**Background**

Chip factories split, merge and reorder lots of 300 mm wafers between closed pods. Done by hand, this exposes wafers to room air and causes mix-ups. We need a four-port wafer sorter that stands in a cleanroom aisle and works day and night. Operators load pods by hand, and an overhead hoist also sets them down from above.

**Goals**

- Sort at least 250 wafers an hour, with every wafer aligned and the mark on its back read.
- Touch wafers only on the back, and never with metal.
- Keep the wafer space at ISO Class 2, at least 1 Pa above the room.
- Keep people from reaching moving machinery, without blocking the hoist.
- Let service staff replace a faulty port complete within an hour.
- Give them a small place at one end to clamp a set-up fixture, with compressed air.

**Constraints**

- Pods to SEMI E47.1, E57 and E62, up to 8 kg full: 25 slots at 10 mm, the first wafer 44 mm above the seating plane. Wafers are 0.775 mm thick.
- Seating plane 900 mm above the floor (SEMI E15.1). Port pitch 505 mm, to suit the hoist.
- With its doors shut, width up to 3.2 m, not counting the operator's console, and nothing more than 1.15 m behind the plane where pods dock. Ceiling 2.8 m, with no work from above.
- Mass up to 1200 kg with pods. The machine rolls into place, and is then levelled and anchored.
- Supplies: 230 V single phase, 10 A; clean dry air at 0.5 to 0.6 MPa; vacuum at -60 to -80 kPa.
- 40 machines a year, at a build cost of at most €150,000 each.
- The maker builds special machines, with its own sheet-metal, welding and machining shop. It buys no moulds or dies for this volume.

# The design

**Four pods in a shallow cabinet**

The outer ports are 1515 mm apart. A robot fixed in the middle would have to reach 757 mm sideways and 587 mm forwards, 958 mm in all, and still enter each pod squarely. I put it on a linear track with 1580 mm of stroke. It then needs only the 587 mm from its axis to the wafer's centre, and the same reach serves an aligner at the end.

For the hourly rate I want two hands, so that one can take the aligned wafer while the other brings the next. Two hands on one arm look cheaper. With that arm drawn in, its wrist would stand 603 mm behind the docking plane. An idle wafer swung square to the side would reach 753 mm, and the rear posts begin at 720. So each hand gets its own two-link arm. Both links are 160 mm long. Belts of 72:36 and 24:48 teeth keep the hand pointing straight out, so one actuator drives each arm.

Drawn in, a wafer's far edge turns on a radius of 277 mm. With the axis at 420 mm it clears the drawn-back port door's wafer-mapping frame by 9 mm in front, and the rear posts by 23. That gives a cabinet 780 mm deep.

The aligner sits above the electrics in one 500 mm bay at the right, with an 8 mm aluminium shelf between them. A separate bay for the electrics would bring the width to about 3.4 m.

**The port as a module**

Each port is built on its own 12 mm tooling plate and held by six M8 screws. These stand 219 mm either side of the middle, outside the table's 192 mm half-width, so a complete port comes off from the front.

A port clamps the pod, docks it, turns the door's keys, draws the door back, lowers it and counts the wafers. Only the lowering needs controlled positions, so only that has a servo: 0.32 N m through a 2:1 belt and a 10 mm lead screw gives 0.32 × 2 × 2π / 0.010 = 400 N before losses. The other five motions are air cylinders or vane actuators. Servos there would add 20 axes a machine, about €14,000 at a rough €700 each. The cost target decides this. The valves have closed centres, so cylinders hold when power fails.

The door drops 390 mm. The mapping frame's top then lies at 858 mm. The upper arm's forearm passes at 866 when it enters slot 1, so a 380 mm drop would collide. Mapping during the descent costs the robot no time.

The latch keys have 5 mm stems, set by SEMI E62. If one key jams, it takes the whole cylinder: 295 N × 20 mm = 5.9 N m, or 240 MPa in shear. Annealed 303 would yield at about 140, so the keys are aged 17-4PH. The port's locating pins are turned 303.

**Between slots at 10 mm**

There is 9.2 mm of air between wafers. The blade is 3.3 mm thick over its rims. Entering 3 mm under a wafer, it clears the one below by 2.9. From clamp to wafer centre is 215 mm, and the neck is 56 × 3 mm. The wafer's 1.26 N bends alumina by about 0.09 mm; aluminium would give about 0.5 and would also put metal on the wafer. The blade is diamond-ground from fired plate, with its vacuum channel closed by a glass-bonded 0.8 mm sole. Only three raised rims touch the wafer.

The aligner's chuck is dissipative PEEK, 60 mm across, and passes through the blade's 76 mm fork. The wafer's edge stays free for the line sensor, and a camera below reads the mark.

**Air, people and floor**

Two U16 filters take up most of the ceiling, with 1.25 m² of open area. At 0.45 m/s that is 0.56 m³/s, leaving through floor slots with adjustable shutters. The computer sets fan speed from a pressure sensor. A small fan draws air down the robot's column, so particles from its screw and belts leave below the wafers. Lifted out upwards, a plenum would top out at 2670 mm and leave 130 for hands under the ceiling. Filters and plenums therefore slide out through the back of the hood.

A fixed screen would obstruct pod loading. Instead, a light curtain runs between two end guards, 484 mm in front of the docking plane, and the hoist comes down behind it. A break halts ports and robot alike, because an open port leads to the robot.

The cabinet's underside is only 60 mm above the floor, too low for casters beneath it. They stand on outriggers, which also widen the base of a tall, shallow machine. Six levelling feet have lugs for M12 floor anchors.

**Making forty a year**

A 25 mm steel base plate under the whole cabinet would weigh about 400 kg and break the mass limit. The frame is welded mostly from 60 × 60 × 3 tube instead. Weld distortion would tilt the ports and twist the track, so flat bars are welded on for both and milled afterwards in the finished frame.

With no dies or moulds, the metal parts suit general machines. Skins are 1.5 mm steel, laser cut, mostly folded, and powder coated. Port and robot structures are milled aluminium, mostly anodised. The end frame for the fixture is stock slotted profile, with a shelf, two toggle clamps and a self-sealing air coupling.

I buy the guides, ball screws, rack, servos, cylinders, bearings, filters, fans, sensors, switchgear and console arm.

The frame is welded, milled and coated first. Then come the floor, track and bench-built robot. The aligner goes in tilted between the posts, followed by electrics and filter units. Finished ports are bolted on from the front. Trunk wiring, covers, outriggers, guards, console, hood, fixture frame and doors follow.

**Check against the brief**

- Rate: to be tested. I estimate 320 wafers an hour with reading, against 250. Loading a pod by hand breaks the curtain and stops the robot, so the test must include it.
- Wafer contact: met; alumina and PEEK, on the back only.
- ISO Class 2 and 1 Pa: to be tested.
- Protection of people: to be tested. A hand at 2 m/s covers the 484 mm in 0.24 s. Braking must finish within 0.24 s, or the curtain must move out. A delay of 0.3 s would be too long, so the safety controller is set to cut the drives' torque after 0.2 s; with the curtain's own 15 ms that makes 0.215 s, and the controller's own response must fit in the 0.027 s left. Braking has to be timed before release. If the drives can't brake by then, the robot must run slower, at some cost in wafers an hour. The docks slide nearer to the curtain still, and at 0.6 MPa they would push with 120 N. A reducer in each port's valve manifold gives them 0.37 MPa: 0.37 × 201 mm² = 74 N, under the 75 N that is the usual limit for powered guards, but so narrowly that the reducer's scatter must be taken off its setting. It leaves 64 N to pull a pod in; whether that still holds a pod as its door is pushed shut has to be tried. The door's cylinder can push with 130 N or more; if the pod gives way, the dock needs a lock when home, which isn't in the model yet.
- Port exchange within an hour: to be tested. It takes one cover screw, the plugs and hoses, and six bolts.
- Fixture place with air: the air is there; the clamping is to be tested. On top of the end frame the toggle clamps would stand 637 mm above the shelf, and hold only a fixture that reaches up to them. So both stand on the shelf's outer edge, and their arms press on the fixture's base plate. There they leave the fixture less room: behind them, 214 - 98 = 116 mm of the shelf's depth. Opened, their handles stand out 62 mm beyond the shelf, which the 3.2 m allows.
- Pods, 900 mm plane and 505 mm pitch: met as drawn. At 0.5 MPa the weaker latch stroke gives each key 1.6 N m at its ends; stiff pod doors must be tried. The dock guide's rating for a full pod's 78 N remains to be checked.
- Slots 1 to 25: reached as drawn by both hands, but the upper one has only 1.7 mm of lift left below its entry to slot 1. Should the tolerances, yet to be summed, exceed that, the track's pads must be milled lower.
- Width: met, 2.94 m of 3.2 from the fixture shelf to the right casters swung outwards, 3.00 with the clamps open.
- Depth: met, 1.03 m of 1.15 with the rear casters swung outwards.
- Height: met, 2.51 m of 2.8 over the lifting eyes.
- Mass: about 1000 kg by estimate, to be weighed. On a level floor the four casters carry about 250 kg each. On an uneven one, two diagonal casters could take about 500 each, too much for casters of 400. So they are rated for 600 kg, half of the 1200 allowed, and have nylon wheels. With its wheel swung outwards, 200 mm from the cabinet, such a load turns the outrigger with 5.9 kN × 0.2 m = 1.18 kN m. The lower M12 bolt then takes about 12 kN and can bear 38; the 60 mm post sees about 175 MPa at the bolt holes, under its 235.
- Rolling: to be tested, on a level route only, since the feet screw up by just 8 mm. The buyer has yet to confirm such a route. The fixture frame's own foot reaches the floor and must come off first. Levelling: met, with 35 mm left to screw the feet down. Anchoring: possible at five feet; the middle front foot's lug lies under the cabinet floor, out of a drill's reach. It must point forwards, and be drilled with the port above it taken off, or five be shown to suffice.
- Supply: 1500 W / 230 V = 6.5 A, within 10 A down to a power factor of 0.66; power factor and peaks to be measured, and chokes added if need be. At -60 kPa the blade's ports still hold a wafer with 3 × 201 mm² × 0.06 = 36 N.
- Cost: not costed; quotes are needed against the €150,000. The air-driven port motions, stock profiles and absence of special tooling serve it.
- Day and night: life to be worked out. 250 wafers an hour make 2.2 million a year for belts, ball screws and hoses.

One more trade-off: the track rails are screwed down only at every third or fourth hole. That saves fitting time, but their straightness under the moving robot has to be measured. If it falls short, the holes between need screws too.

design.py (build123d, millimetres) builds the pieces and their assembly, and ends with product, the parts list, where each made piece names the folder of its shop programs. Its other words: bodies: what moves as one, the first standing still; joins: how the copies of a body hold; joints: a tree, each at 0 in the pose drawn; stops: copies that meet at the end of a range; loops: pins that close a linkage; couples: gears, screws, belts and cables; order: each copy with the way it comes from, and how far; show: about six seconds of the product at work; yearly: how many are made in a year; spec: the ratings, loads, sizes and flows of such a product; drives: what moves each axis; tools: tool points with their payload; harnesses: wires and cables with their ends, holds and runs, cut to length; tolerances: datums, sizes and fits that matter, by piece. Part 1 of 9:

FILE: design.py
"""Four-port 300 mm wafer sorter: cabinet, load ports, twin-arm robot on a track, aligner, fan filter units and console."""

import math
from dataclasses import dataclass, replace

from build123d import *


X, Y, Z = Vector(1, 0, 0), Vector(0, 1, 0), Vector(0, 0, 1)
HERE, UPSIDE_DOWN, CUT = Location(), Rot(180, 0, 0), Mode.SUBTRACT
CAP, BUTTON = "ISO4762", "ISO7380"
PITCH = {3: 0.5, 4: 0.7, 5: 0.8, 6: 1, 8: 1.25, 10: 1.5, 12: 1.75, 16: 2}
CLEARANCE = {3: 3.4, 4: 4.5, 5: 5.5, 6: 6.6, 8: 9, 12: 13.5, 16: 17.5}
HEAD = {CAP: {3: 5.5, 4: 7, 5: 8.5, 6: 10, 8: 13, 12: 18}, BUTTON: {3: 5.7, 4: 7.6, 5: 9.5, 6: 10.5}}
BELT_PITCH, BELT_WIDTH, BELT_BACK, TAKE_UP, POST_TAKE_UP = 3, 9, 1.3, 3, 1
GROOVE_DEPTH, GROOVE_ROOT, GROOVE_TIP, GROOVE_FLANK = 1.28, 0.91, 0.3, 8  # ISO 13050 H3M: depth, radii at root and tip, flank angle
GROOVE_RELIEF = 0.8  # beside a flange, for the cutter to run out
FLANGE, FLANGE_RISE = 1, 2.3  # the flanges of the timing pulleys, and their height over the teeth
TIE_HOLE, GROMMET, GROMMET_WALL, BUSH, BUSH_LENGTH = 4.5, 32, 3, 22, 80  # ways for cables
VACUUM_WAY, PLUG_DEPTH, SEAL = 2.5, 7, (8, 12, 3)  # drilled ways for vacuum, and the seals where they pass a joint
O_RING, O_RING_SEAT = (4, 1), (6, 0.75)  # bore and cord of the rings where a vacuum way crosses a screwed face, and their seat
BEARINGS = {"608": (8, 12.5, 22, 7), "6000": (10, 15.1, 26, 8), "6008": (40, 49, 68, 15), "6802": (15, 17.9, 24, 5), "6804": (20, 23.8, 32, 7)}  # bore, inner ring, outside, width
SHAFT_KEYS, KEY_START, FLAT = {8: 2, 14: 5}, 14, 0.5  # keys to DIN 6885, their start from a motor's flange, and the depth of a flat
JOURNALS = {"608": 0.004, "6000": 0.004, "6008": 0.007, "6802": 0, "6804": -0.01}  # over the bore: k5, but js5 for the 6802 and g5 for the 6804
SEATS = {"608": 0.01, "6000": 0.01, "6008": 0.006, "6802": 0.005, "6804": 0.012}  # under the outside: fits M7, M7, K7, K6, M6
END_FLOAT = 0.4  # beside a floating bearing: the upper one of a ball screw, and that of an arm's shoulder
SUPPORTS, SUPPORT_FLANGE, SUPPORT_NUT = {8: (28, (-10, 4), 38), 10: (34, (-7, 7), 44)}, 4, 6  # a ball screw's fixed bearing, by bore: body, its span, and the pitch of its screws
PULLEY_SEATS = {8: 6, 10: 8}  # by the support's bore: under the root of its thread, so that the lock nut passes
DOWEL_OVER = 0.008  # m6, in a reamed H7 hole
RELIEF = (0.4, 1)  # the run-out of a ground journal: under its diameter, and width


def aim(at, way, x=None):
    """A place at a point, with its z along way."""
    return Plane(origin=at, z_dir=way, x_dir=x or (Y if abs(way.X) > 0.9 else X)).location


def spot(place, *at):
    return (place * Pos(*at)).position


def heading(place, way):
    return spot(place, *way) - place.position


def both(half, middle=0):
    return middle - half, middle + half


def grid(xs, ys, zs):
    return [(x, y, z) for x in xs for y in ys for z in zs]


def circle(across, count, z, start=0):
    turns = [math.radians(start + 360 * k / count) for k in range(count)]
    return [(across / 2 * math.cos(a), across / 2 * math.sin(a), z) for a in turns]


@dataclass(frozen=True)
class Screws:
    """A set of like screws. Seats lie on the outer face, z outward; grip is the depth to the tapped piece, sunk that of the counterbore."""

    kind: str
    d: int
    length: int
    seats: tuple
    grip: float
    sunk: float = 0

    def at(self, *places):
        return replace(self, seats=tuple(place * seat for place in places for seat in self.seats))

    def seen_from(self, place):
        return self.at(place.inverse())

    @property
    def depth(self):
        return self.sunk + self.length + 3 * PITCH[self.d]


def screws(kind, d, length, way, points, grip, sunk=0):
    return Screws(kind, d, length, tuple(aim(p, way) for p in points), grip, sunk)


def tie(at, outward, along):
    """The seat of a cable tie on a face; the bundle runs along its x."""
    return aim(at, outward, along)


# ---------------------------------------------------------------- Sizes: frame and skins
TUBE, TUBE_WALL, WIDE_POST = 60, 3, 140
SKIN, FOLD, CORNER_GAP, DOOR_STANDOFF, DOOR_DEPTH = 1.5, 3, 0.5, 20, 18
LEFT, RIGHT, HOOD_RIGHT, DEPTH = -1160, 1500, 1378, 780
BOTTOM, SEAM, ROOF = 60, 1900, 2448
FRAME_LEFT, FRAME_RIGHT = LEFT + DOOR_STANDOFF, RIGHT - DOOR_STANDOFF
SILL_TOP, OPENING, BAY = BOTTOM + TUBE, DEPTH - 2 * TUBE, 1000
FRONT_Y, MIDDLE_Y, REAR_Y = TUBE / 2, DEPTH / 2, DEPTH - TUBE / 2
LEFT_X, GUARD_X, RIGHT_X, HOOD_X = FRAME_LEFT + TUBE / 2, BAY + TUBE / 2, FRAME_RIGHT - TUBE / 2, HOOD_RIGHT - TUBE / 2
HOOD_MIDDLE, LINTEL_Z, FASCIA_Z, SHELF_Z = 110, 1340, 1388, 780
PORT_PITCH, PORT_WIDTH, PORT_TOP, PORT_PLATE, MULLION = 505, 470, 1380, 12, 15
PORTS = [Pos(PORT_PITCH * (k - 1.5), 0, 0) for k in range(4)]
MULLIONS = [Pos(PORT_PITCH * k, PORT_PLATE, SILL_TOP) for k in (-1, 0, 1)]
MULLION_WIDTH, END_MULLION_WIDTH, MULLION_HEIGHT = 100, 40, LINTEL_Z - SILL_TOP
END_MULLIONS = {side: Pos(side * (BAY - END_MULLION_WIDTH / 2), PORT_PLATE, SILL_TOP) for side in (-1, 1)}
FEET = [Pos(p) for p in grid((-1050, 190, 1445), (FRONT_Y, REAR_Y), [0])]
ANCHOR_REACH, ANCHOR_TURNS = 100, (-45, 45, 90, 90, -135, 135)  # the feet's anchor lugs reach out beside the outriggers
EYES, EYE_BOLT, LIFTING_BOSS = [Pos(p) for p in grid(both(1190, HOOD_MIDDLE), (FRONT_Y, REAR_Y), [ROOF])], 16, 30
BEARER_X, PAD, FOOT_PAD = (-975, -325, 325, 975), 10, 20
FILTER_DECK, FILTER_DECK_AT, FAN_GROMMET = 3, Pos(0, 0, SEAM), Pos(1340, 120, 0)
FASCIA_AT, HOOD_AT, ROOF_AT = Pos(0, 0, FASCIA_Z), Pos(0, 0, SEAM), Pos(0, 0, ROOF)
LEFT_WING_AT, RIGHT_WING_AT, CORNER_COVER = Pos(LEFT, 0, BOTTOM), Pos(RIGHT, 0, BOTTOM), 100
HOOD_BACK_AT, HOOD_END_AT, BAY_PANEL_AT = Pos(0, DEPTH, SEAM), Pos(HOOD_RIGHT, 0, SEAM), Pos(BAY, DEPTH, BOTTOM)
STOP_BUTTON_AT, SERVICE_AT = aim((925, -SKIN, 1472), -Y), aim((1300, -SKIN, 165), -Y)
ISOLATOR, ISOLATOR_DEPTH, ISOLATOR_AT = 50, 70, aim((1220, -SKIN, 640), -Y)
REAR_STOP_AT, RESET_AT, ROOM_TAP = (aim((1140, DEPTH + SKIN, z), Y) for z in (1400, 1300, 420))
BAY_FAN, BAY_FAN_DEPTH, BAY_FAN_AT = 124, 55, aim((1320, DEPTH + SKIN, 620), Y)
SERVICE_PORTS = {"mains": (5, -25), "earth": (38, -25), "air": (-35, 35), "vacuum": (-35, -5), "host": (18, 25)}
FASCIA_SCREWS = [screws(BUTTON, 5, 8, -X * side, grid([side * (BAY - SKIN)], [FRONT_Y], (50, 410)), SKIN) for side in (-1, 1)]
HOOD_SCREWS = screws(BUTTON, 5, 8, Z, [*grid(both(700, HOOD_MIDDLE), [18], [SKIN]), (HOOD_MIDDLE, 18, ROOF - SEAM + SKIN)], SKIN)  # the eye bolts hold its upper corners
ROOF_SCREWS = screws(BUTTON, 5, 8, Z, grid([HOOD_MIDDLE], both(280, MIDDLE_Y), [SKIN]), SKIN)  # the eye bolts hold its corners
HOOD_BACK_SCREWS = screws(BUTTON, 5, 8, Y, grid((-1000, HOOD_MIDDLE, 1220), [SKIN], (-20, ROOF - SEAM - 30)), SKIN)
HOOD_BACK_TRAVEL = 3  # in the slots of its outer screws
HOOD_END_SCREWS = screws(BUTTON, 5, 8, X, grid([SKIN], (FRONT_Y, REAR_Y), (50, 440)), SKIN)
BAY_PANEL_SCREWS = screws(BUTTON, 5, 8, Y, grid((GUARD_X - BAY, RIGHT_X - BAY), [SKIN], (240, 990, 1740)), SKIN)
SERVICE_SCREWS = screws(BUTTON, 3, 6, Z, grid(both(57), (-36, 67), [2]), 2)
EARTH_BOLT = screws(CAP, 6, 16, -Z, [(*SERVICE_PORTS["earth"], 0)], 2)
FILLER_SCREWS = screws(CAP, 4, 16, -Y, grid([0], [-PORT_PLATE], (100, 1231)), PORT_PLATE, 4.5)
PORT_BOLTS = screws(CAP, 8, 16, -Y, grid(both(219), [0], (290, 830, 1282)), PORT_PLATE, 7)

# Doors: x runs from the hinge post across the opening, z inward from the outer face
LOWER_DOOR_HEIGHT, HOOD_DOOR_HEIGHT, REAR_DOOR_HEIGHT, REAR_OPENING = 1836, 546, 1714, BAY - TUBE / 2
DOOR_Z, HINGE_GAP, HINGE_PIN, LATCH_INSET, CAM_Z = (BOTTOM + SEAM) / 2, 4, (2, 0, -3), 26, 35
HOOD_DOOR_AT, LEFT_PANEL_AT = aim((LEFT, TUBE, 2176), X, Y), aim((LEFT, TUBE, DOOR_Z), X, Y)
HOOD_LATCH_Y, PANEL_LATCH_Y, BAY_LATCH_Y, INTERLOCK_Y = both(175, -12), both(775), both(550), 420
DOORS = {  # piece, place, opening, hinges, latches
    "filter door": ("Hood door", HOOD_DOOR_AT, OPENING, both(160), HOOD_LATCH_Y),
    "bay door": ("Bay door", aim((RIGHT, TUBE, DOOR_Z), -X, Y), OPENING, both(600), BAY_LATCH_Y),
    "rear door 1": ("Rear door", aim((-BAY, DEPTH, DOOR_Z), -Y, X), REAR_OPENING, both(600), [0]),
    "rear door 2": ("Rear door", aim((BAY, DEPTH, DOOR_Z), -Y, -X), REAR_OPENING, both(600), [0]),
}
HINGES = [at * Pos(0, y, 0) for _, at, _, ys, _ in DOORS.values() for y in ys]
PANEL_LATCHES = [LEFT_PANEL_AT * Pos(OPENING - LATCH_INSET, y, 0) for y in PANEL_LATCH_Y]
LATCHES = [at * Pos(opening - LATCH_INSET, y, 0) for _, at, opening, _, ys in DOORS.values() for y in ys] + PANEL_LATCHES
INTERLOCKS = [at * Pos(opening, INTERLOCK_Y, 0) for piece, at, opening, _, _ in DOORS.values() if piece != "Hood door"]
STAY, STAY_LENGTH, STAY_BEND, STAY_HOLE, STAY_PIVOT = 10, 380, 15, 10.2, (230, 32)  # rod, its span and bend radius; its hole in the sill, at x and z of the door
STAY_RAIL, STAY_RAIL_Z, STAY_SLOT, DOOR_SWING, HINGE_STOP = 3, 12, 10.5, 90, 105  # the stay stops a door well before the hinges' lugs meet
STAY_ENDS, STAY_KNEE, STAY_TOP = (-TUBE - 10, STAY_RAIL_Z - 6), 5, STAY_RAIL_Z + STAY_RAIL + STAY_BEND  # heights over the sill
STAY_OPEN = math.sqrt(STAY_LENGTH**2 - (STAY_PIVOT[0] - STAY_PIVOT[1] - HINGE_PIN[0] + HINGE_PIN[2]) ** 2) - STAY_PIVOT[1] + HINGE_PIN[0] + HINGE_PIN[2]  # its place along the open door
STAYS = {name: aim(spot(at, STAY_PIVOT[0], 0, STAY_PIVOT[1]) + Z * (SILL_TOP - DOOR_Z), Z, heading(at, X)) for name, (piece, at, *_) in DOORS.items() if piece != "Hood door"}
PULL_AT = Pos(630, -12, 0)
EARTH_STUD_AT, EARTH_NUT, EARTH_LUG = aim((HINGE_GAP + SKIN, -460, 12), X), 5.2, 1
BOND_SCREW = screws(BUTTON, 5, 8, X, [(0, -555, 40)], 0).at(DOORS["bay door"][1])
LATCH_SCREW = screws(BUTTON, 3, 6, -Z, [(0, 47, -3)], 3)
INTERLOCK_SCREWS = screws(BUTTON, 4, 20, -X, grid([-13], both(35), [38]), 13)
LEFT_PANEL_SCREWS = screws(BUTTON, 5, 8, X, grid([SKIN], (-650, -100, 450), [38]), SKIN)
UPPER_WINDOW, UPPER_WINDOW_AT = (320, 180), Pos(400, -30, 0)
LOWER_WINDOW, LOWER_WINDOW_AT = (120, 240), Pos(450, -508, 0)
SIDE_GROMMET_AT, SIDE_AIR_AT = Pos(495, -843, 0), Pos(365, -585, 0)

# Guards: x from the inner face outward, z from half height
GUARD, GUARD_DEPTH, GUARD_HEIGHT, GUARD_Z = 60, 508, 1172, 1314
GUARDS = [Pos(side * BAY, -SKIN, GUARD_Z) * Rot(0, 90 - 90 * side, 0) for side in (-1, 1)]
GUARD_WINDOW, GUARD_WINDOW_Y, CURTAIN_Y, CURTAIN_LENGTH, GUARD_CORNER_Z = (306, 986), -252, -482, 1100, both(572)
GUARD_SHELL_AT, CURTAIN_AT = aim((GUARD, 0, 0), -X, -Y), Pos(0, CURTAIN_Y, 0)
CURTAINS = [CURTAIN_AT * UPSIDE_DOWN, CURTAIN_AT]  # the left guard is the right one turned over; both bars have their plug at the bottom
GUARD_STILE, GUARD_ARM, CURTAIN_SOCKET = (50, 25), 12, 18
GUARD_BOLTS = screws(CAP, 8, 80, Y, grid([GUARD / 2], [TUBE + SKIN], both(500)), TUBE + 2 * SKIN)
GUARD_OUTER_SCREWS = screws(BUTTON, 5, 8, X, grid([GUARD], [CURTAIN_Y], GUARD_CORNER_Z), SKIN)
GUARD_LID_SCREWS = screws(BUTTON, 5, 8, -X, grid([0], (CURTAIN_Y, -16), GUARD_CORNER_Z), SKIN)
CURTAIN_SCREWS = screws(BUTTON, 5, 8, X, grid([GUARD], [CURTAIN_Y], (-379, 0, 379)), SKIN)
GUARD_BUSH = aim((GUARD / 2, TUBE + SKIN, -440), Y)

# Outriggers: -y points away from the cabinet, z from the sole
OUTRIGGER_WIDTH, OUTRIGGER_LENGTH, OUTRIGGER_HEIGHT, OUTRIGGER_NOSE, OUTRIGGER_FLAT, OUTRIGGER_PLATE = 94, 186, 140, 30, 32, 4
OUTRIGGER_SEATS = [Pos(x, 0, SILL_TOP) for x in (LEFT_X, RIGHT_X)] + [Pos(x, DEPTH, SILL_TOP) * Rot(0, 0, 180) for x in (-1050, RIGHT_X)]  # rear pair
OUTRIGGERS = [seat * Pos(0, -SKIN * skins, 0) for seat, skins in zip(OUTRIGGER_SEATS, (1, 2, 0, 0))]
CASTER_AT, CASTER_TURNS, CASTER_TRAIL, WHEEL = Pos(0, -138, 0), (24, -16, 180, 180), 62, 96
OUTRIGGER_BOLTS = screws(CAP, 12, 75, Y, grid([0], [TUBE], (54, 110)), TUBE)

# Side frame: origin on the left panel, midway between the posts
SIDE_AT, PROFILE, SIDE_SPAN, SIDE_TOP, SIDE_LOW_Z, SIDE_POST_Z = Pos(LEFT, 445, 0), 40, 400, 1525, 80, 45
SIDE_BAR_Z, SIDE_SHELF_Z, SIDE_LEG_Z, SIDE_LEG_X, FOOT_RAIL = SIDE_TOP - PROFILE / 2, 878, 480, -40, 195
FOOT_PROFILE, SHELF_WALL = 30, 4
SIDE_POSTS = [Pos(-PROFILE / 2, y, SIDE_POST_Z) * Rot(0, 0, 180 * (y > 0)) for y in both(SIDE_SPAN / 2)]
SIDE_LEGS = [Pos(SIDE_LEG_X, y, SIDE_LEG_Z) for y in both(SIDE_SPAN / 2 - PROFILE)]
SIDE_ARMS = [Pos(0, y, SIDE_SHELF_Z) for y in both(SIDE_SPAN / 2 - PROFILE)]
SIDE_HEAD_AT = aim((-PROFILE / 2, -(SIDE_SPAN + PROFILE) / 2, SIDE_BAR_Z), Y)
SIDE_SILL_AT = aim((-PROFILE / 2, -(SIDE_SPAN - PROFILE) / 2, SIDE_LOW_Z), Y)
FOOT_RAIL_AT = aim((-15, -(SIDE_SPAN + PROFILE) / 2 - FOOT_RAIL, SIDE_LOW_Z), Y)
SIDE_FOOT_AT, SIDE_SHELF_AT = Pos(-15, FOOT_RAIL_AT.position.Y, 0), Pos(0, 0, SIDE_SHELF_Z)
TOGGLES = [Pos(-176, y, SIDE_SHELF_Z + 10) * Rot(0, 0, -90) for y in both(112)]  # on the shelf's outer edge, facing the cabinet
SHELF_PINS = [Pos(-45, 10, 10), Pos(-90, 130, 10)]
SIDE_BOLT_Y, FOOT_RAIL_BOLT_Y, COUPLING_AT = both(30), (-350, -260), aim((-PROFILE, 85, SIDE_LOW_Z), -X, Z)
SIDE_BOLTS = screws(CAP, 6, 55, -X, grid([-PROFILE], SIDE_BOLT_Y, (SIDE_LOW_Z, SIDE_BAR_Z)), PROFILE + DOOR_STANDOFF, 12)
FOOT_RAIL_BOLTS = screws(CAP, 6, 50, -X, grid([-30], FOOT_RAIL_BOLT_Y, [SIDE_LOW_Z]), 30 + DOOR_STANDOFF, 9)
SIDE_HEAD_SCREWS = screws(CAP, 8, 45, Z, grid([-PROFILE / 2], both(SIDE_SPAN / 2), [SIDE_TOP]), PROFILE, 12)
SIDE_SILL_SCREW = screws(CAP, 8, 45, -Y, [(0, -PROFILE / 2, SIDE_LOW_Z - SIDE_POST_Z)], PROFILE, 12)
SIDE_LEG_SCREWS = screws(CAP, 6, 40, -Y, grid([0], [-PROFILE / 2], (490, 760)), PROFILE, 12)
SIDE_SHELF_SCREWS = screws(CAP, 5, 12, Z, grid((-200, -110), [0], [10]), 10, 5.5)
SIDE_FOOT_SCREW = screws(BUTTON, 6, 16, -Y, [(0, -4, SIDE_LOW_Z)], 4)
TOGGLE_SCREWS = screws(CAP, 5, 12, Z, grid(both(14), (25, 45), [4]), 4)
COUPLING_STUD = Screws(CAP, 6, 24, (COUPLING_AT,), 0)

# Console
CONSOLE_AT, CONSOLE_LINK, CONSOLE_TURNS = Pos(1530, FRONT_Y, 835), 250, (-50, -25, 51, 28)
INNER_LINK_AT = CONSOLE_AT * Rot(0, 0, CONSOLE_TURNS[0])
OUTER_LINK_AT = INNER_LINK_AT * Pos(CONSOLE_LINK, 0, 55) * Rot(0, 0, CONSOLE_TURNS[1])
YOKE_AT = OUTER_LINK_AT * Pos(CONSOLE_LINK, 0, 35) * Rot(0, 0, CONSOLE_TURNS[2])
TILT_AT, TRAY_AT = Pos(62, 35, 330) * Rot(5, 0, 0), Pos(15, -205, -235) * Rot(0, 0, CONSOLE_TURNS[3])
MONITOR, MONITOR_AT = (368, 320), Pos(0, -30, 0)
TRAY, KEYBOARD, KEYBOARD_AT, MOUSE_AT = 5, (500, 175), Pos(-50, -160, 0), Pos(260, -125, 0) * Rot(0, 0, -70)
CONSOLE_BOLTS = screws(CAP, 8, 70, -X, grid([FRAME_RIGHT - TUBE - CONSOLE_AT.position.X], [0], (-70, 30)), TUBE)
CONSOLE_BUSH = aim((RIGHT, FRONT_Y, 690), X)
LINK_TIES = {"inner": [tie((x, 0, 0), -Z, X) for x in (90, 160)], "outer": [tie((x, 22, 20), Y, X) for x in (90, 160)]}
YOKE_TIES = {"hub": tie((39, 0, 17), X, Z), "neck": tie((46, -40, 22), X, Y), "drop": Pos(TRAY_AT.position) * tie((31, 0, 60), X, Z)}
BUSHES = [*[at * GUARD_BUSH for at in GUARDS], CONSOLE_BUSH]
MONITOR_SCREWS = screws(BUTTON, 4, 10, Y, grid(both(50), [3], both(50)), 3)  # VESA 100
TRAY_SCREWS = screws(BUTTON, 6, 16, -Z, grid(both(40), [-55], [-TRAY]), TRAY)

# ---------------------------------------------------------------- Sizes: load port, from the floor under the middle of the plate's face
LOAD_HEIGHT, POD_FACE, POD_GAP, DOCK_STROKE = 900, 166, 1, 70  # SEMI E15.1
KINEMATIC_PINS = [(-115, 80, 0), (115, 80, 0), (0, -120, 0)]  # SEMI E57
POD_DOOR, POD_DOOR_Z, KEY_X = (365, 307), 166.5, 129  # SEMI E62
DOOR_PINS = [aim((70 * side, 0, 105 * side), -Y) for side in (1, -1)]  # SEMI E62
WAFER, WAFER_THICK, SLOT_1, SLOT_PITCH, SLOTS = 300, 0.775, 44, 10, 25
DOCK_AT, DOOR_AT = Pos(0, -POD_FACE - POD_GAP, LOAD_HEIGHT), Pos(0, -POD_GAP, LOAD_HEIGHT + POD_DOOR_Z)
DOOR_GAP, DOOR_BODY, DOOR_FLOOR, DOOR_BOSS, DOOR_RETRACT, DOOR_DROP = 2, 26, 6, 14, 40, 390
TABLE_HALF, TABLE_SIDE, TABLE_BOW, TABLE_SLANT, TABLE_Z, TABLE_HEIGHT = 192, 422, 480, 22, 780, 85
TABLE_STEP, TABLE_STEP_Y = 11, -337
COVER_HALF, COVER_DEPTH, COVER_RADIUS, COVER_Z, COVER_SHEET = 178, 265, 24, 36, 2
COVER_AT, TABLE_AT, HANDOFF_AT = Pos(0, 0, COVER_Z), Pos(0, 0, TABLE_Z), aim((0, -COVER_DEPTH, 226), -Y)
COVER_TONGUE, COVER_SOCKET, COVER_SOCKETS = (9.6, 6), 10, [aim(p, Y) for p in grid(both(COVER_HALF - COVER_SHEET / 2), [0], (200, 700))]
LAMP_Z, LAMP_PITCH, LAMP_COLOURS = 1282, 23.5, ("Smoked", "Amber", "Grey", "White", "Green", "Red", "White", "White", "Grey")
LAMPS = [aim((LAMP_PITCH * (k - 4), 0, LAMP_Z), -Y) for k in range(len(LAMP_COLOURS))]
TABLE_BUTTONS = [Pos(x, -388, TABLE_HEIGHT) for x in (112, 155)]
DECK, DECK_AT = 12, Pos(0, 0, 785)
BRACKETS = [DECK_AT * Pos(x, 0, 0) for x in both(144)]
LIFT_X, LIFT_Y, LIFT_CENTRES, LIFT_LEAD, LIFT_TEETH, BUFFER = -95, -78, 150, 10, (40, 20), 20
LIFT_AT, CARRIAGE_AT, CARRIAGE_HEIGHT = Pos(LIFT_X, LIFT_Y, 270), Pos(LIFT_X, LIFT_Y, 680), 73
LIFT_RAIL, LIFT_RAIL_AT, LIFT_BLOCK_AT = 500, aim((LIFT_X, 0, 530), -Y, Z), aim((LIFT_X, 0, 722), -Y, Z)
LIFT_MOTOR_AT, LIFT_BUFFER = aim((LIFT_CENTRES, 0, 0), -Z), (30, -22)
DRIVE_FOOT = 16, 48  # thickness and height of the drive plate's foot on the port plate
AIR_SLIDE_AT, TONGUE_AT, TONGUE = aim((-56, -112, 722), X, Y), Pos(0, 27, 722), (12, 207, 60)
MAPPER_AT, MAPPER_ARM, MAPPER_ARM_X, MAPPER_LEVER, MAPPER_STROKE = Pos(0, 82, 860), 385, 194, 44, 10
MAPPER_HEADS, MAPPER_CYLINDER_AT = [Pos(x, -62, MAPPER_ARM) for x in both(120)], aim((0, -13, -MAPPER_LEVER), Y)  # swung in, the beam lies 6 behind the wafers' edge
MAPPER_FOOT_X, MAPPER_SEAT = 167, 2  # where the frame's feet end, and the height of the spindle's flats under them
MAP_FROM, MAP_TO = -32, -282  # the door lift, with the beam 4 above slot 25 and 6 below slot 1
CRANK, KEYS = 20, [aim((x, 0, 0), Y, -Z) for x in both(KEY_X)]
THROW = CRANK * math.sin(math.radians(45))
LATCH_CYLINDER_AT, LATCH_CASE = aim((-60, 15.5, -64), X, Y), (19, 50, 90)
RISER_AT, DOCK_CYLINDER_AT = DECK_AT * Pos(0, -215, DECK), DECK_AT * aim((70, -195, DECK + 14), -Y)
CLAMP_AT, POD_SENSORS, READER_AT = Pos(0, 85, -12), [Pos(x, -40, 0) for x in both(90)], Pos(0, -157, -12)
VALVES_AT, PORT_BOARD_AT, LAMP_BOARD_AT = DECK_AT * Pos(-115, -385, DECK), aim((75, -10, 530), -Y), aim((0, PORT_PLATE + 1.6, LAMP_Z), -Y)
BEAM_SEAT, STANDOFFS = 4, [Pos(p) for p in grid(both(45), both(55), [-10])]
BEAM_HEADS = [aim((LAMP_PITCH, BEAM_SEAT, z), Y) for z in (1246, 887)]  # the beam runs within the plate: it sees a wafer that is 27 out, and nothing strikes one that is less than 36 out
PORT_BOARD, LAMP_BOARD, BOARD, LAMP_PLUG_X = (100, 120), (244, 32), 1.6, 100
LAMP_LINK, BUS = ("+5V", "GND", "MOSI", "SCK", "STROBE"), ("+24V", "GND", "A", "B")
PORT_PLUGS = {  # J1 onward, no two of a size: the place of pin 1, the turn, and the nets
    "feed": (20, -52, 0, ("24V", "24V_SAFE", "GND", "A", "B")),
    "valves": (43, -10, 90, ("24V_SAFE", "GND", *BUS)),
    "table": (43, 40, 270, ("+24V", "DOCKED", "UNDOCKED", "+24V", "KEY1", "LIT1", "+24V", "KEY2", "LIT2")),
    "dock": (5, 52, 0, ("+24V", "GND", "POD1", "+24V", "GND", "POD2", "+24V", "CLAMPED", "FREE", *BUS)),
    "door": (-36, 52, 0, ("+24V", "DOOR_SHUT", "DOOR_BACK", "+24V", "LATCHED", "UNLATCHED", "+24V", "MAP_HOME", "MAP_IN", "+24V", "GND", "+24V", "GND", "MAP")),
    "head": (-35, -52, 0, (*LAMP_LINK, "+24V", "GND", "+24V", "GND", "BEAM")),
    "handoff": (0, -52, 0, BUS),
}
PORT_GROMMET, FEED_PITCH = aim((110, PORT_PLATE - GROMMET_WALL, 190), Y), 16
PORT_FEEDS = [aim((x, 0, 300), -Y) for x in both(FEED_PITCH / 2, 133)]  # air and vacuum pass the plate by M5 fittings
CUP_SEAT, CUP_BASE, CUP_SQUEEZE, CUP_PRESS, CUP_WAY = 4, 1.5, 0.3, 0.4, 7.5  # depth of the recess, 1.5 less than the free cup's height
PIN_FLANGE, PIN_FLANGE_Z = 24, (CUP_BASE - CUP_SQUEEZE - CUP_SEAT, -1)
CUP_PORTS, CABLE_WAY = [pin * Pos(-CUP_WAY, 0, 0) for pin in DOOR_PINS], aim((2, 0, 38), Y)
BRACKET_TIES = {"loop": tie((-6, -170, -42), -X, Z), "trunk": tie((-6, -60, -80), -X, Z)}
DECK_TIES = {name: tie((x, y, DECK), Z, along) for name, x, y, along in (("rear", 120, -130, Y), ("front", 120, -290, Y), ("cross", 30, -372, X), ("dock", -115, -255, Y))}
DOCK_TIE, UPRIGHT_TIE = tie((-36, -30, -12), -Z, Y), tie((-50, 6, 170), -X, Z)
TONGUE_TIES = [tie((2, -TONGUE[1], -23), -Y, Z), tie((2, -70, TONGUE[2] / 2), Z, Y)]
RISER_TIE = tie((-40, 0, 20), -X, Y)
BLOCK_SCREWS = screws(CAP, 5, 12, Z, grid(both(18), both(16), [42]), 12, 6)
CARRIAGE_SCREWS = screws(CAP, 5, 16, Z, grid(both(18), both(16), [40]), 10)
LIFT_RAIL_SCREWS = screws(CAP, 5, 16, Z, grid((*both(210), *both(90)), [0], [17.5]), 17.5, 8.5)
SUPPORT_SCREWS = {d: screws(BUTTON, 4, 10, Z, circle(pitch, 2, SUPPORT_FLANGE, 90), SUPPORT_FLANGE) for d, (_, _, pitch) in SUPPORTS.items()}
SMALL_MOTOR_SCREWS = screws(CAP, 4, 12, Z, circle(46, 2, 12, 45), 12, 6)
LARGE_MOTOR_SCREWS = screws(CAP, 5, 12, Z, circle(70, 4, 12, 45), 12, 6)
LIFT_NUT_SCREWS = screws(CAP, 4, 16, Z, circle(32, 2, 23, 90), 8)
DRIVE_PLATE_SCREWS = screws(CAP, 8, 20, Y, grid((-12, 120), [PORT_PLATE - LIFT_Y], [-DRIVE_FOOT[1] / 2]), PORT_PLATE, 7)
BRACKET_SCREWS = screws(CAP, 6, 20, Y, grid([0], [PORT_PLATE], (-25, -150)), PORT_PLATE, 6.5)
DECK_SCREWS = screws(CAP, 6, 20, Z, grid([0], (-50, -210), [DECK]), DECK, 6.5)
SKIRT_SCREWS = [screws(BUTTON, 4, 10, X * side, grid([side * TABLE_HALF], (-30, -400), [11]), 2 * SKIN) for side in (-1, 1)]
COVER_SCREW = screws(BUTTON, 5, 8, -Z, [(0, -COVER_DEPTH - 16, -COVER_SHEET)], COVER_SHEET)
AIR_SLIDE_SCREWS = screws(CAP, 6, 20, -Z, [(-42, -20, -12), (-12, 20, -12)], 12)
TONGUE_SCREWS = screws(CAP, 6, 20, Z, [(-35, -15, 62), (35, 15, 62)], 12)
UPRIGHT_SCREWS = screws(CAP, 6, 20, Y, grid([0], [12], both(20)), 12, 6.5)
DOOR_SCREWS = screws(CAP, 6, 20, Y, [(-35, 40, -135), (35, 40, -100)], 14, 6.5)
DOOR_COVER_SCREWS = screws(BUTTON, 3, 8, Y, grid(both(176), [DOOR_BODY + 2], [120]), 2)
LATCH_CYLINDER_SCREWS = screws(CAP, 3, 16, X, [(LATCH_CASE[0] / 2, -20, -8), (LATCH_CASE[0] / 2, 20, -82)], LATCH_CASE[0], 6.5)
YOKE_SCREWS = screws(CAP, 5, 20, Y, grid(both(22), [-33], [0]), 10)
MAPPER_CYLINDER_SCREWS = screws(CAP, 3, 30, Z, circle(24, 2, 0, 45), 30, 6)
SPINDLE_SCREWS = screws(BUTTON, 4, 10, Z, grid(both(MAPPER_FOOT_X + 10), [0], [MAPPER_SEAT + 3]), 3)
DOCK_RAIL_SCREWS = screws(CAP, 4, 12, Z, [(11.5, -105, 9.5), (-11.5, 43, 9.5)], 9.5, 4.5)
RISER_SCREWS = screws(CAP, 4, 12, Z, [(-22.5, -17.5, 24), (22.5, 17.5, 24)], 8)
DOCK_CYLINDER_SCREWS = screws(CAP, 4, 30, Y, [(-13, 14, -10), (13, 14, -95)], 28, 5)
DOCK_SCREWS = screws(CAP, 6, 20, Z, grid([0], both(20, -48), [0]), 12, 6.5)
CLAMP_SCREWS = screws(CAP, 3, 12, Z, circle(36, 2, 12), 12, 6)
READER_SCREWS = screws(CAP, 4, 12, Z, grid(both(45), [28], [12]), 12, 6)
VALVE_SCREWS = screws(CAP, 4, 16, Z, grid(both(48), [-12], [8]), 8)
LAMP_BOARD_SCREWS = screws(BUTTON, 3, 6, -Z, grid(both(116), [0], [0]), 1.6)

# ---------------------------------------------------------------- Sizes: track, robot and aligner, all
TRACK_Y, TRACK_HALF, TRACK_STROKE, TRACK_RAIL, TRACK_GAUGE, BED = 420, 1045, 1580, 1900, 180, 12
TRACK_AT, FLOOR_AT = Pos(0, TRACK_Y, SILL_TOP + PAD + BED), Pos(0, 0, SILL_TOP)
TRACK_PADS = [Pos(x, TRACK_Y, SILL_TOP) for x in BEARER_X]
TRACK_RAILS, RAIL_SHOULDER = [Pos(0, y, 0) for y in both(TRACK_GAUGE / 2)], (TRACK_GAUGE / 2 + 10, TRACK_GAUGE / 2 + 20)
TRACK_BLOCKS = [Pos(p) for p in grid(both(95), both(TRACK_GAUGE / 2), [0])]
TRUCK_HALF, TRUCK_TOP, PINION, PINION_X, RACK = 150, 42, 48, 188, 1640
ABSORBER, ABSORBER_STROKE, ABSORBER_CAP, STOP_WALL = (25, 85), 25, 6, (55, 100)  # thread and length of a shock absorber's body; the stop's wall, from the absorber's cap
TRACK_STOPS = [Rot(0, 0, a) * Pos(TRACK_STROKE / 2 + TRUCK_HALF, -59, 0) for a in (180, 0)]
RACK_AT, TRACK_MOTOR_AT, TRACK_BUFFER_AT = Pos(PINION_X, PINION / 2, 0), aim((PINION_X, 0, TRUCK_TOP), -Z), aim((0, 0, 36), X)
ROBOT_X = -TRACK_STROKE / 2  # at home against the left shock absorber
TRUCK_AT = TRACK_AT * Pos(ROBOT_X, 0, 0)
ROBOT_AT = Pos(0, 0, TRUCK_TOP)
COLUMN_FAN, COLUMN_FAN_BORE, COLUMN_FAN_AT, COLUMN_FAN_WAY = (60, 15), 56, aim((18, -26, 30), -Z), Pos(TRUCK_HALF + 3, -29, 0)  # under the truck, below the slot in the robot's base; the notch for its lead
FLOOR_SLOT, FLOOR_SLOT_X, SHUTTERS = (24, 60), range(-925, 926, 50), [Pos(0, y, SKIN) for y in (180, 640)]
ROBOT_BODY, ROBOT_BASE, ROBOT_CAP_Z, ROBOT_LIFT, ROBOT_LEAD, SPINE_Y = 250, 36, 525, 300, 10, 88
SADDLE_AT, SADDLE, SADDLE_WALL, SADDLE_HEIGHT, MAST, SHELL_SEAM, SHELL_PLAY = Pos(0, 0, 68), 12, (46, 58), 125, 460, 0.5, 0.4
MAST_AT, SPINE_AT, ROBOT_CAP_AT = SADDLE_AT * Pos(0, 0, SADDLE), Pos(0, SPINE_Y, ROBOT_BASE), Pos(0, 0, ROBOT_CAP_Z)
MAST_RAIL, MAST_RAILS, MAST_BLOCKS = 460, [aim((x, SPINE_Y, 290), -Y, Z) for x in both(42)], [aim((x, SPINE_Y, 150), -Y, Z) for x in both(42)]
MAST_SCREW_AT, MAST_MOTOR_AT, MAST_TEETH = Pos(-82, 10, ROBOT_BASE), aim((-18, -82, ROBOT_BASE), -Z), (42, 28)
MAST_NUT_AT, MAST_BUFFER, MAST_BUFFER_Y = MAST_AT * Pos(-82, 10, 0), 32, 53
TURN_CENTRES, TURN_TEETH = 80, (80, 20)
TURN_KEY, TURN_KEY_AT, TURN_NUT_Z, TURN_THREAD = (20, 6), aim((16.5, 0, -17), X, Z), -33, (35, 1.5, 32.8, 2.5)  # DIN 6885; the thread's size and pitch, its relief and the relief's width
STOP_PIN, STOP_PIN_DEPTH, STOP_PIN_RADIUS = 5, 5, 39.5
MAST_PIN_AT, TURRET_PIN_AT = Pos(0, STOP_PIN_RADIUS, MAST - STOP_PIN_DEPTH), aim((0, -STOP_PIN_RADIUS, STOP_PIN_DEPTH), -Z)
TURN_RANGE = 180 - 2 * math.degrees(math.asin(STOP_PIN / 2 / STOP_PIN_RADIUS))
TURN_MOTOR_AT = MAST_AT * aim((TURN_CENTRES, 0, 0), -Z)
TURRET_AT, TURRET, TURRET_LID = MAST_AT * Pos(0, 0, MAST + 10), 80, 10
ARM_DECK_AT, SHOULDER_X = TURRET_AT * Pos(0, 0, TURRET + TURRET_LID), 55
SHOULDERS = [Pos(x, 0, 0) for x in both(SHOULDER_X)]
LINK, ARM_HOME, ARM_REACH, ARM_SWING, UPPER_TEETH, FORE_TEETH = 160, 35, 95, 100, (72, 36), (24, 48)
FOREARM_Z, WRIST_Z, BLADE_Z, HAND_PITCH, HAND, BLADE, BLADE_SOLE, BLADE_RIM, HAND_POST_X = 40, 80, 92, 20, 310, 3.3, 0.8, 0.3, 168
SUN, LINK_TOP, POST_PULLEY, FOREARM, HAND_PLATE = 25, 32, 21, 34.5, 8
SHOULDER_PORT, ELBOW_PORT = Rot(0, 0, 60) * aim((10, 0, 28.5), X), aim((-16, 0, 11), -X)  # M3, for the barbs of the hoses in the links
COVER_PORT, WRIST_PORT = Rot(0, 0, 45) * aim((10, 0, 31.5), X), aim((-17, 0, 7), -X)
COVER_RIB, COVER_RIBS, COVER_RIB_END = (4, 3.5), ((16, -10), (52, 10)), 136  # under a forearm's cover: width and height; where each begins, and where both end
HAND_PORT, HAND_RISER = Pos(0, -70, 0), Pos(HAND_POST_X - 3, 0, 0)
ALIGNER_AT, ALIGNER_SHELF, ALIGNER_BODY, CHUCK_Z = Pos(1270, TRACK_Y, SHELF_Z + 8), 8, 140, 212
ALIGNER_LID_AT, STANDS, STAND_WAY = Pos(0, 0, ALIGNER_BODY), [Pos(0, 195, 0), Pos(0, -195, 0) * Rot(0, 0, 180)], Pos(0, 24, 0)
SHELF_TIE = tie((125, -160, -ALIGNER_SHELF), -Z, Y)
SENSOR_STAND, EDGE_SENSOR_TOP = CHUCK_Z - 18, CHUCK_Z + 42
SENSOR_FEET, SUPPLY_WAY = {"Edge sensor": CHUCK_Z - 56, "Mark reader": SENSOR_STAND - 92}, Pos(0, -12, 0)  # their undersides, with the sockets for 24 V
SHELF_GAP, SHELF_WAYS = 1.5, ((BAY + TUBE, 45), (1150, 0), (BAY + TUBE, 750))  # round the shelf, and the notches where cables rise past it
BAY_SLOT, BAY_SLOTS = (6, 130), grid(range(1150, 1406, 15), (190, 460, 610), [0])
STAND_AT, STAND, SHELL_NOTCH = Rot(0, 0, 230) * Pos(110, 0, ROBOT_BASE), (12, 44, 235), (36, 182)
ROBOT_SOCKETS, ROBOT_FEEDS = [aim((STAND[0], 0, z), X) for z in (76, 106)], [aim((STAND[0], y, 134), X) for y in both(FEED_PITCH / 2)]
STAND_TIE, SADDLE_TIE, TURRET_POST = tie((0, 0, STAND[2] - 12), -X, Z), tie((42, -54, SADDLE / 2), -Y, Z), Pos(0, 17.5, 0)
CHAIN, CHAIN_RADIUS, CHAIN_PITCH, CHAIN_LINKS, CHAIN_X, CHAIN_Y, TROUGH = (50, 34), 75, 33, 32, -250, -190, 2
CHAIN_ENDS = [at * Pos(CHAIN_X, CHAIN_Y, TROUGH + CHAIN[1] / 2 + rise) for at, rise in ((TRACK_AT, 0), (TRUCK_AT, 2 * CHAIN_RADIUS))]
CHAIN_AT = CHAIN_ENDS[0] * Pos((ROBOT_X - CHAIN_LINKS * CHAIN_PITCH + math.pi * CHAIN_RADIUS) / 2, 0, CHAIN_RADIUS)
TROUGH_TIES = [tie((x, CHAIN_Y, TROUGH), Z, X) for x in range(900, -101, -250)]
TRUNK_TIES = [tie((x, 82, SKIN), Z, X) for x in (260, 10)]
BAY_TIES = {name: tie((x, y, SKIN), Z, along) for name, x, y, along in (("ports", 1110, 82, X), ("track", 1110, 230, X), ("doors", 1040, 708, X), ("hoses", 1250, 330, Y), ("vacuum", 1300, 300, Y), ("air", 1340, 340, Y))}
BED_SCREWS = screws(CAP, 6, 12, Z, grid(BEARER_X, both(122), [0]), BED, 7)
TRACK_RAIL_SCREWS = screws(CAP, 5, 16, Z, grid((*range(-900, 0, 240), 0, *range(180, 901, 240)), [0], [17.5]), 17.5, 8.5)
TRACK_STOP_SCREWS = screws(CAP, 8, 20, Z, grid([34], both(9), [18]), 18, 8.5)
RACK_SCREWS = screws(CAP, 6, 20, Z, grid(range(-750, 751, 375), [10], [20]), 20, 9)
ROBOT_BOLTS = screws(CAP, 8, 20, Z, circle(274, 4, 10), 10)
COLUMN_FAN_SCREWS = screws(BUTTON, 4, 25, Z, [(x, x, COLUMN_FAN[1]) for x in both(25)], COLUMN_FAN[1])
FLOOR_SCREWS = screws(BUTTON, 5, 8, Z, grid((BEARER_X[0], BEARER_X[-1]), [0], [SKIN]), 2 * SKIN)
SPINE_FOOT_SCREWS = screws(CAP, 8, 25, -Z, grid((-45, 0, 45), [SPINE_Y + 7.5], [0]), ROBOT_BASE, 26)
SPINE_HEAD_SCREWS = screws(CAP, 6, 20, Z, grid(both(45), [SPINE_Y + 7.5], [12]), 12, 6.5)
SHELL_SCREWS = screws(BUTTON, 4, 10, X, grid([ROBOT_BODY / 2 + SKIN], [0], (29, ROBOT_CAP_Z + 6)), SKIN).at(*[Rot(0, 0, a) for a in (20, 140, 300)])
MAST_SCREWS = screws(CAP, 5, 16, -Z, circle(79, 4, -SADDLE, 45), SADDLE, 5.5)
MAST_NUT_SCREWS = screws(CAP, 5, 20, Z, circle(38, 2, 10, 45), 10)
TURRET_SCREWS = screws(CAP, 5, 12, Z, circle(56, 4, 6, 45), 6)
TURRET_LID_SCREWS = screws(CAP, 4, 12, Z, [(0, 44, 0), (-80, -44, 0), (80, -44, 0)], TURRET_LID, 5)
ACTUATOR_SCREWS = screws(CAP, 4, 12, Z, circle(70, 4, 0, 45), TURRET_LID, 5)
SHOULDER_SCREWS = screws(CAP, 3, 8, Z, circle(28, 3, -5), 4)
SUN_SCREWS = screws(CAP, 4, 30, Z, circle(50, 3, SUN), SUN, 4.5)
LINK_HUB_SCREWS = screws(CAP, 3, 8, Z, circle(13, 3, 38), 6, 3.2)
LINK_DOWEL, LINK_DOWELS = 3, [Pos(p) for p in circle(13, 3, LINK_TOP - 5, 60)[1:]]  # they carry the torque; the third place is over the vacuum port
LINK_LID_SCREWS = screws(CAP, 3, 8, Z, grid((52, 76, 100), [0], [38]), 6, 3.2)
POST_SCREWS = screws(CAP, 3, 8, -Z, circle(25, 3, 2), 6, 3.5)
ELBOW_SCREWS = screws(CAP, 3, 8, Z, circle(31, 3, 6), 6, 3.2)
WRIST_POST_SCREWS = screws(BUTTON, 3, 8, -Z, circle(26, 3, 0), 3.5, 1.8)
FOREARM_SCREWS = screws(BUTTON, 3, 8, Z, grid((45, 100), [0], [FOREARM + 2]), 2)
WRIST_SCREWS = screws(CAP, 3, 8, Z, circle(31, 3, HAND_PLATE, 90), HAND_PLATE, 5)
BLADE_SCREWS = screws(BUTTON, 3, 12, Z, grid(both(18), (-55, -85), [BLADE - BLADE_RIM + 2]), BLADE - BLADE_RIM + 2)
HAND_BRIDGE_SCREWS = screws(CAP, 4, 12, Z, grid([HAND_POST_X], both(12), [0]), 8, 4.5)
SHELF_SCREWS = screws(CAP, 6, 12, Z, [(GUARD_X - ALIGNER_AT.position.X, 0, 0), *grid([RIGHT_X - ALIGNER_AT.position.X], both(250), [0])], ALIGNER_SHELF)
ALIGNER_FOOT_SCREWS = screws(CAP, 5, 16, -Z, circle(88, 3, -ALIGNER_SHELF), ALIGNER_SHELF)
ALIGNER_LID_SCREWS = screws(CAP, 4, 16, Z, circle(88, 3, 12), 12, 4.5)
CHUCK_SCREWS = screws(CAP, 3, 8, Z, circle(22, 3, 0), 8, 4.5)
TROUGH_SCREWS = screws(BUTTON, 5, 8, Z, grid((-900, -50, 800), [-132], [TROUGH]), TROUGH)
CHAIN_SCREWS = screws(BUTTON, 5, 8, -Z, grid([0], both(19), [-CHAIN[1] / 2 - TROUGH]), TROUGH)
CHAIN_ARM_SCREWS = screws(BUTTON, 5, 8, Z, grid((-138, -98), [-136], [TRUCK_TOP + TROUGH]), TROUGH)
SOCKET_STAND_SCREWS = screws(CAP, 5, 20, -Z, grid([6], both(12), [-ROBOT_BASE]), ROBOT_BASE, 26)
STAND_SCREWS = screws(CAP, 5, 16, -Z, grid(both(12), [6], [-ALIGNER_SHELF]), ALIGNER_SHELF)
SENSOR_SCREWS = screws(CAP, 4, 16, Y, grid([0], [12], (SENSOR_STAND - 30, SENSOR_STAND - 10)), 12, 2)

# ---------------------------------------------------------------- Sizes: fan filter units and electrics, all
FFU, FILTER, PLENUM, PLENUM_LIP = (1175, 575), 90, 220, 15  # FFU on a 1200 x 600 grid
FAN_DROP, FAN_BRIDGE, FAN_BRIDGE_HALF = 185, 4, 183
FFUS = [Pos(x, MIDDLE_Y, SEAM + FILTER_DECK) for x in both(600, HOOD_MIDDLE)]
PLENUM_AT, FAN_AT = Pos(0, 0, FILTER + PLENUM), Pos(0, 0, FILTER + PLENUM - FAN_DROP)
FFU_CLAMP, FFU_CLAMPS, TIE_BOLT = 3, [PLENUM_AT * Pos(x, 0, 0) for x in both(540)], 325
TIE_BOLTS = [Pos(0, y, FFU_CLAMP) for y in both(FFU[1] / 2 + 4)]  # filter and plenum lie between them
IONISER_AT, IONISER_TRAVEL = Pos(0, PORT_PLATE + TUBE, LINTEL_Z + TUBE / 2), 5  # in the slots of its end brackets
PANEL_SHEET = 2
PANEL_AT, DIN_RAILS = aim((BAY + TUBE + PANEL_SHEET, MIDDLE_Y, 420), X, Y), [Pos(0, y, 0) for y in (180, -32, -225)]
DUCT, DUCT_PITCH, DUCT_LEVEL, DUCTS = (40, 60), 20, 25, [Pos(0, y, 0) for y in (277, 83, -147)]
SIDE_DUCT_AT, PRESSURE_TAP = Pos(327, 65, 0) * Rot(0, 0, 90), Pos(290, 235, 0)
PLENUM_GROMMET, FAN_PLUG = Pos(290, -90, 0), Pos(290, -195, 6)
CABINET_LAMP, CABINET_LAMP_AT = 400, Pos(LEFT_X, MIDDLE_Y, SEAM - TUBE)
FAN_BRIDGE_SCREWS = screws(BUTTON, 5, 8, Z, grid(both(200), both(40), [SKIN]), 2 * SKIN)
FAN_SCREWS = screws(CAP, 5, 12, -Z, circle(58, 4, -FAN_BRIDGE, 45), FAN_BRIDGE)
IONISER_SCREWS = screws(BUTTON, 5, 8, Y, grid(both(915), [2], [0]), 2)
PANEL_SCREWS = screws(BUTTON, 5, 8, Z, grid(both(355), both(260), [0]), PANEL_SHEET)
DIN_SCREWS = screws(BUTTON, 4, 6, Z, grid(both(295), [0], [1]), 1)
DRIVE_RAIL_SCREWS = screws(BUTTON, 4, 6, Z, grid(both(100), [0], [1]), 1)  # two more for the rail of the drives

# ---------------------------------------------------------------- Materials and finishes
STEEL, SHEET_STEEL, GALVANISED, STAINLESS, TURNED_STAINLESS = "mild steel S235", "steel DC01", "galvanised steel DX51D", "stainless steel 304", "stainless steel 303"
ALU, TOOLING_PLATE, SHEET_ALU, EXTRUDED, ACETAL = "aluminium 6061-T6", "aluminium tooling plate", "aluminium 5052-H32", "aluminium 6063-T6", "acetal (POM)"
WHITE, PALE, GREY, BLACK, ANODISED, BRIGHT = "#e6e4e4 paint", "#d6d8da paint", "#8b908f paint", "black plastic", "aluminium", "stainless steel"
PIECES = {}


def made(name, material, finish, **more):
    """Enters the piece that a function draws in the parts list."""
    PIECES[name] = {"folder": name.lower().replace(" ", "_"), "material": material, "finish": finish, **more}
    return lambda function: function


def bought(name, sold_as, material, finish, grams, **more):
    PIECES[name] = {"bought": sold_as, "material": material, "finish": finish, "grams": grams, **more}
    return lambda function: function

def thread(d, start, end, male=True, pitch=None):
    return {"male": male, "d": d, "pitch": pitch or PITCH[d], "from": list(start), "to": list(end)}


def hub_thread(shaft, hub):
    return [thread(4, (hub / 2, 0, 4), (shaft / 2, 0, 4), male=False)]


def tapped(*sets):
    return [thread(s.d, spot(seat, 0, 0, -s.grip), spot(seat, 0, 0, -s.depth), male=False) for s in sets for seat in s.seats]


# ---------------------------------------------------------------- Features
def outline(corners, plane=Plane.XY):
    """A sketch through corners (u, v) or (u, v, radius)."""
    points, ends = [Vector(*c[:2]) for c in corners], []
    for k, (corner, p) in enumerate(zip(corners, points)):
        radius = corner[2] if len(corner) > 2 else 0
        back, on = (points[k - 1] - p).normalized(), (points[(k + 1) % len(points)] - p).normalized()
        half = math.radians(back.get_angle(on)) / 2
        reach = radius / math.tan(half)
        ends.append((p + back * reach, p + (back + on).normalized() * (radius / math.sin(half) - radius) if radius else None, p + on * reach))
    with BuildSketch(plane) as sketch:
        with BuildLine():
            for k, (start, crown, end) in enumerate(ends):
                if (start - ends[k - 1][2]).length > 1e-6:
                    Line(ends[k - 1][2], start)
                if crown is not None:
                    ThreePointArc(start, crown, end)
        make_face()
    return sketch.sketch


def prism(axis, span, corners, mode=Mode.ADD):
    """Extrudes an outline over a span of "x" (corners in y, z), "y" (x, z) or "z" (x, y)."""
    low, high = sorted(span)
    plane = {"x": Plane.YZ.offset(low), "y": Plane.XZ.offset(-high), "z": Plane.XY.offset(low)}[axis]
    extrude(outline(corners, plane), high - low, dir=plane.z_dir, mode=mode)


def oblong(us, vs, radius=0):
    return [(us[0], vs[0], radius), (us[1], vs[0], radius), (us[1], vs[1], radius), (us[0], vs[1], radius)]


def symmetric(half):
    """Corners on the +u side, followed by their mirror images."""
    return half + [(-c[0], *c[1:]) for c in reversed(half) if c[0]]


def block(xs, ys, zs, mode=Mode.ADD, at=(HERE,)):
    with Locations(*[place * Pos(sum(xs) / 2, sum(ys) / 2, sum(zs) / 2) for place in at]):
        Box(abs(xs[1] - xs[0]), abs(ys[1] - ys[0]), abs(zs[1] - zs[0]), mode=mode)


def boss(d, span, *places, mode=Mode.ADD):
    """A cylinder over a span of each place's z."""
    with Locations(*[place * Pos(0, 0, sum(span) / 2) for place in places or [HERE]]):
        Cylinder(d / 2, abs(span[1] - span[0]), mode=mode)


def bore(d, span, *places):
    boss(d, span, *places, mode=CUT)


def turned(corners, mode=Mode.ADD):
    """Revolves an outline in (radius, z) about z."""
    revolve(outline(corners, Plane.XZ), Axis.Z, mode=mode)


def stepped(start, *steps, hole=0):
    """Revolves a shaft from z = start through steps (diameter, end)."""
    corners, z = [(hole / 2, start)], start
    for d, end in steps:
        corners, z = corners + [(d / 2, z), (d / 2, end)], end
    turned(corners + [(hole / 2, z)])


def beside(path, distance):
    """The corners of a path, moved to its left."""
    points = [Vector(*c[:2]) for c in path]
    normals = [Z.cross(b - a).normalized() for a, b in zip(points, points[1:])]
    pairs = zip(points, normals[:1] + normals, normals + normals[-1:])
    return [tuple(p + (a + b) * (distance / (1 + a.dot(b))))[:2] for p, a, b in pairs]


def folded(path, thick):
    """The section of a sheet that lies left of a path. The inside radius is the thickness, unless a corner gives it."""
    near, far = [c[:2] for c in path], beside(path, thick)
    for k in range(1, len(path) - 1):
        a, b, c = (Vector(*p[:2]) for p in path[k - 1 : k + 2])
        radius, left = path[k][2] if len(path[k]) > 2 else thick, (b - a).cross(c - b).Z > 0
        near[k], far[k] = (*near[k], radius + thick * left), (*far[k], radius + thick * (not left))
    return near + far[::-1]


def pan(xs, ys, depth, thick=SKIN):
    """A sheet on z = 0 with its four edges folded up. Above the corner reliefs, two of the flanges run on to close the corners."""
    for axis, (a, b), (c, d) in (("y", xs, ys), ("x", ys, xs)):
        prism(axis, (c + thick + FOLD, d - thick - FOLD), folded([(a, depth), (a, 0, FOLD), (b, 0, FOLD), (b, depth)], thick))
    for wall in ((xs[0], xs[0] + thick), (xs[1] - thick, xs[1])):
        block(wall, ys, (2 * thick + FOLD, depth))
    for wall in ((ys[0], ys[0] + thick), (ys[1] - thick, ys[1])):
        block((xs[0] + thick + CORNER_GAP, xs[1] - thick - CORNER_GAP), wall, (2 * thick + FOLD, depth))


def slots(size, points, span, corner=2):
    """Cuts a field of slots along z."""
    slot = outline(oblong(both(size[0] / 2), both(size[1] / 2), corner)).face()
    extrude(Sketch([Pos(*p[:2], span[0]) * slot for p in points]), span[1] - span[0], dir=Z, clean=False, mode=CUT)


def obround(size, span, *places, mode=CUT):
    """Round-ended slots or ribs along x of each place, over a span of its z."""
    for place in places:
        with BuildSketch(Plane(place).offset(span[0])) as sketch:
            SlotOverall(*size)
        extrude(sketch.sketch, span[1] - span[0], dir=heading(place, Z), mode=mode)


def lozenge(near, far, centres, span, mode=Mode.ADD, at=HERE):
    """Extrudes the hull of two circles, of radius near at the origin and far along x."""
    sine = (near - far) / centres
    up, down, end = Vector(sine, math.sqrt(1 - sine**2)), Vector(sine, -math.sqrt(1 - sine**2)), Vector(centres, 0)
    with BuildSketch(Plane(at).offset(span[0])) as sketch:
        with BuildLine():
            ThreePointArc(up * near, (-near, 0), down * near)
            Line(down * near, end + down * far)
            ThreePointArc(end + down * far, (centres + far, 0), end + up * far)
            Line(end + up * far, up * near)
        make_face()
    extrude(sketch.sketch, span[1] - span[0], dir=Z, mode=mode)


def counterbore(screws):
    return math.ceil(HEAD[screws.kind][screws.d] + 0.4)
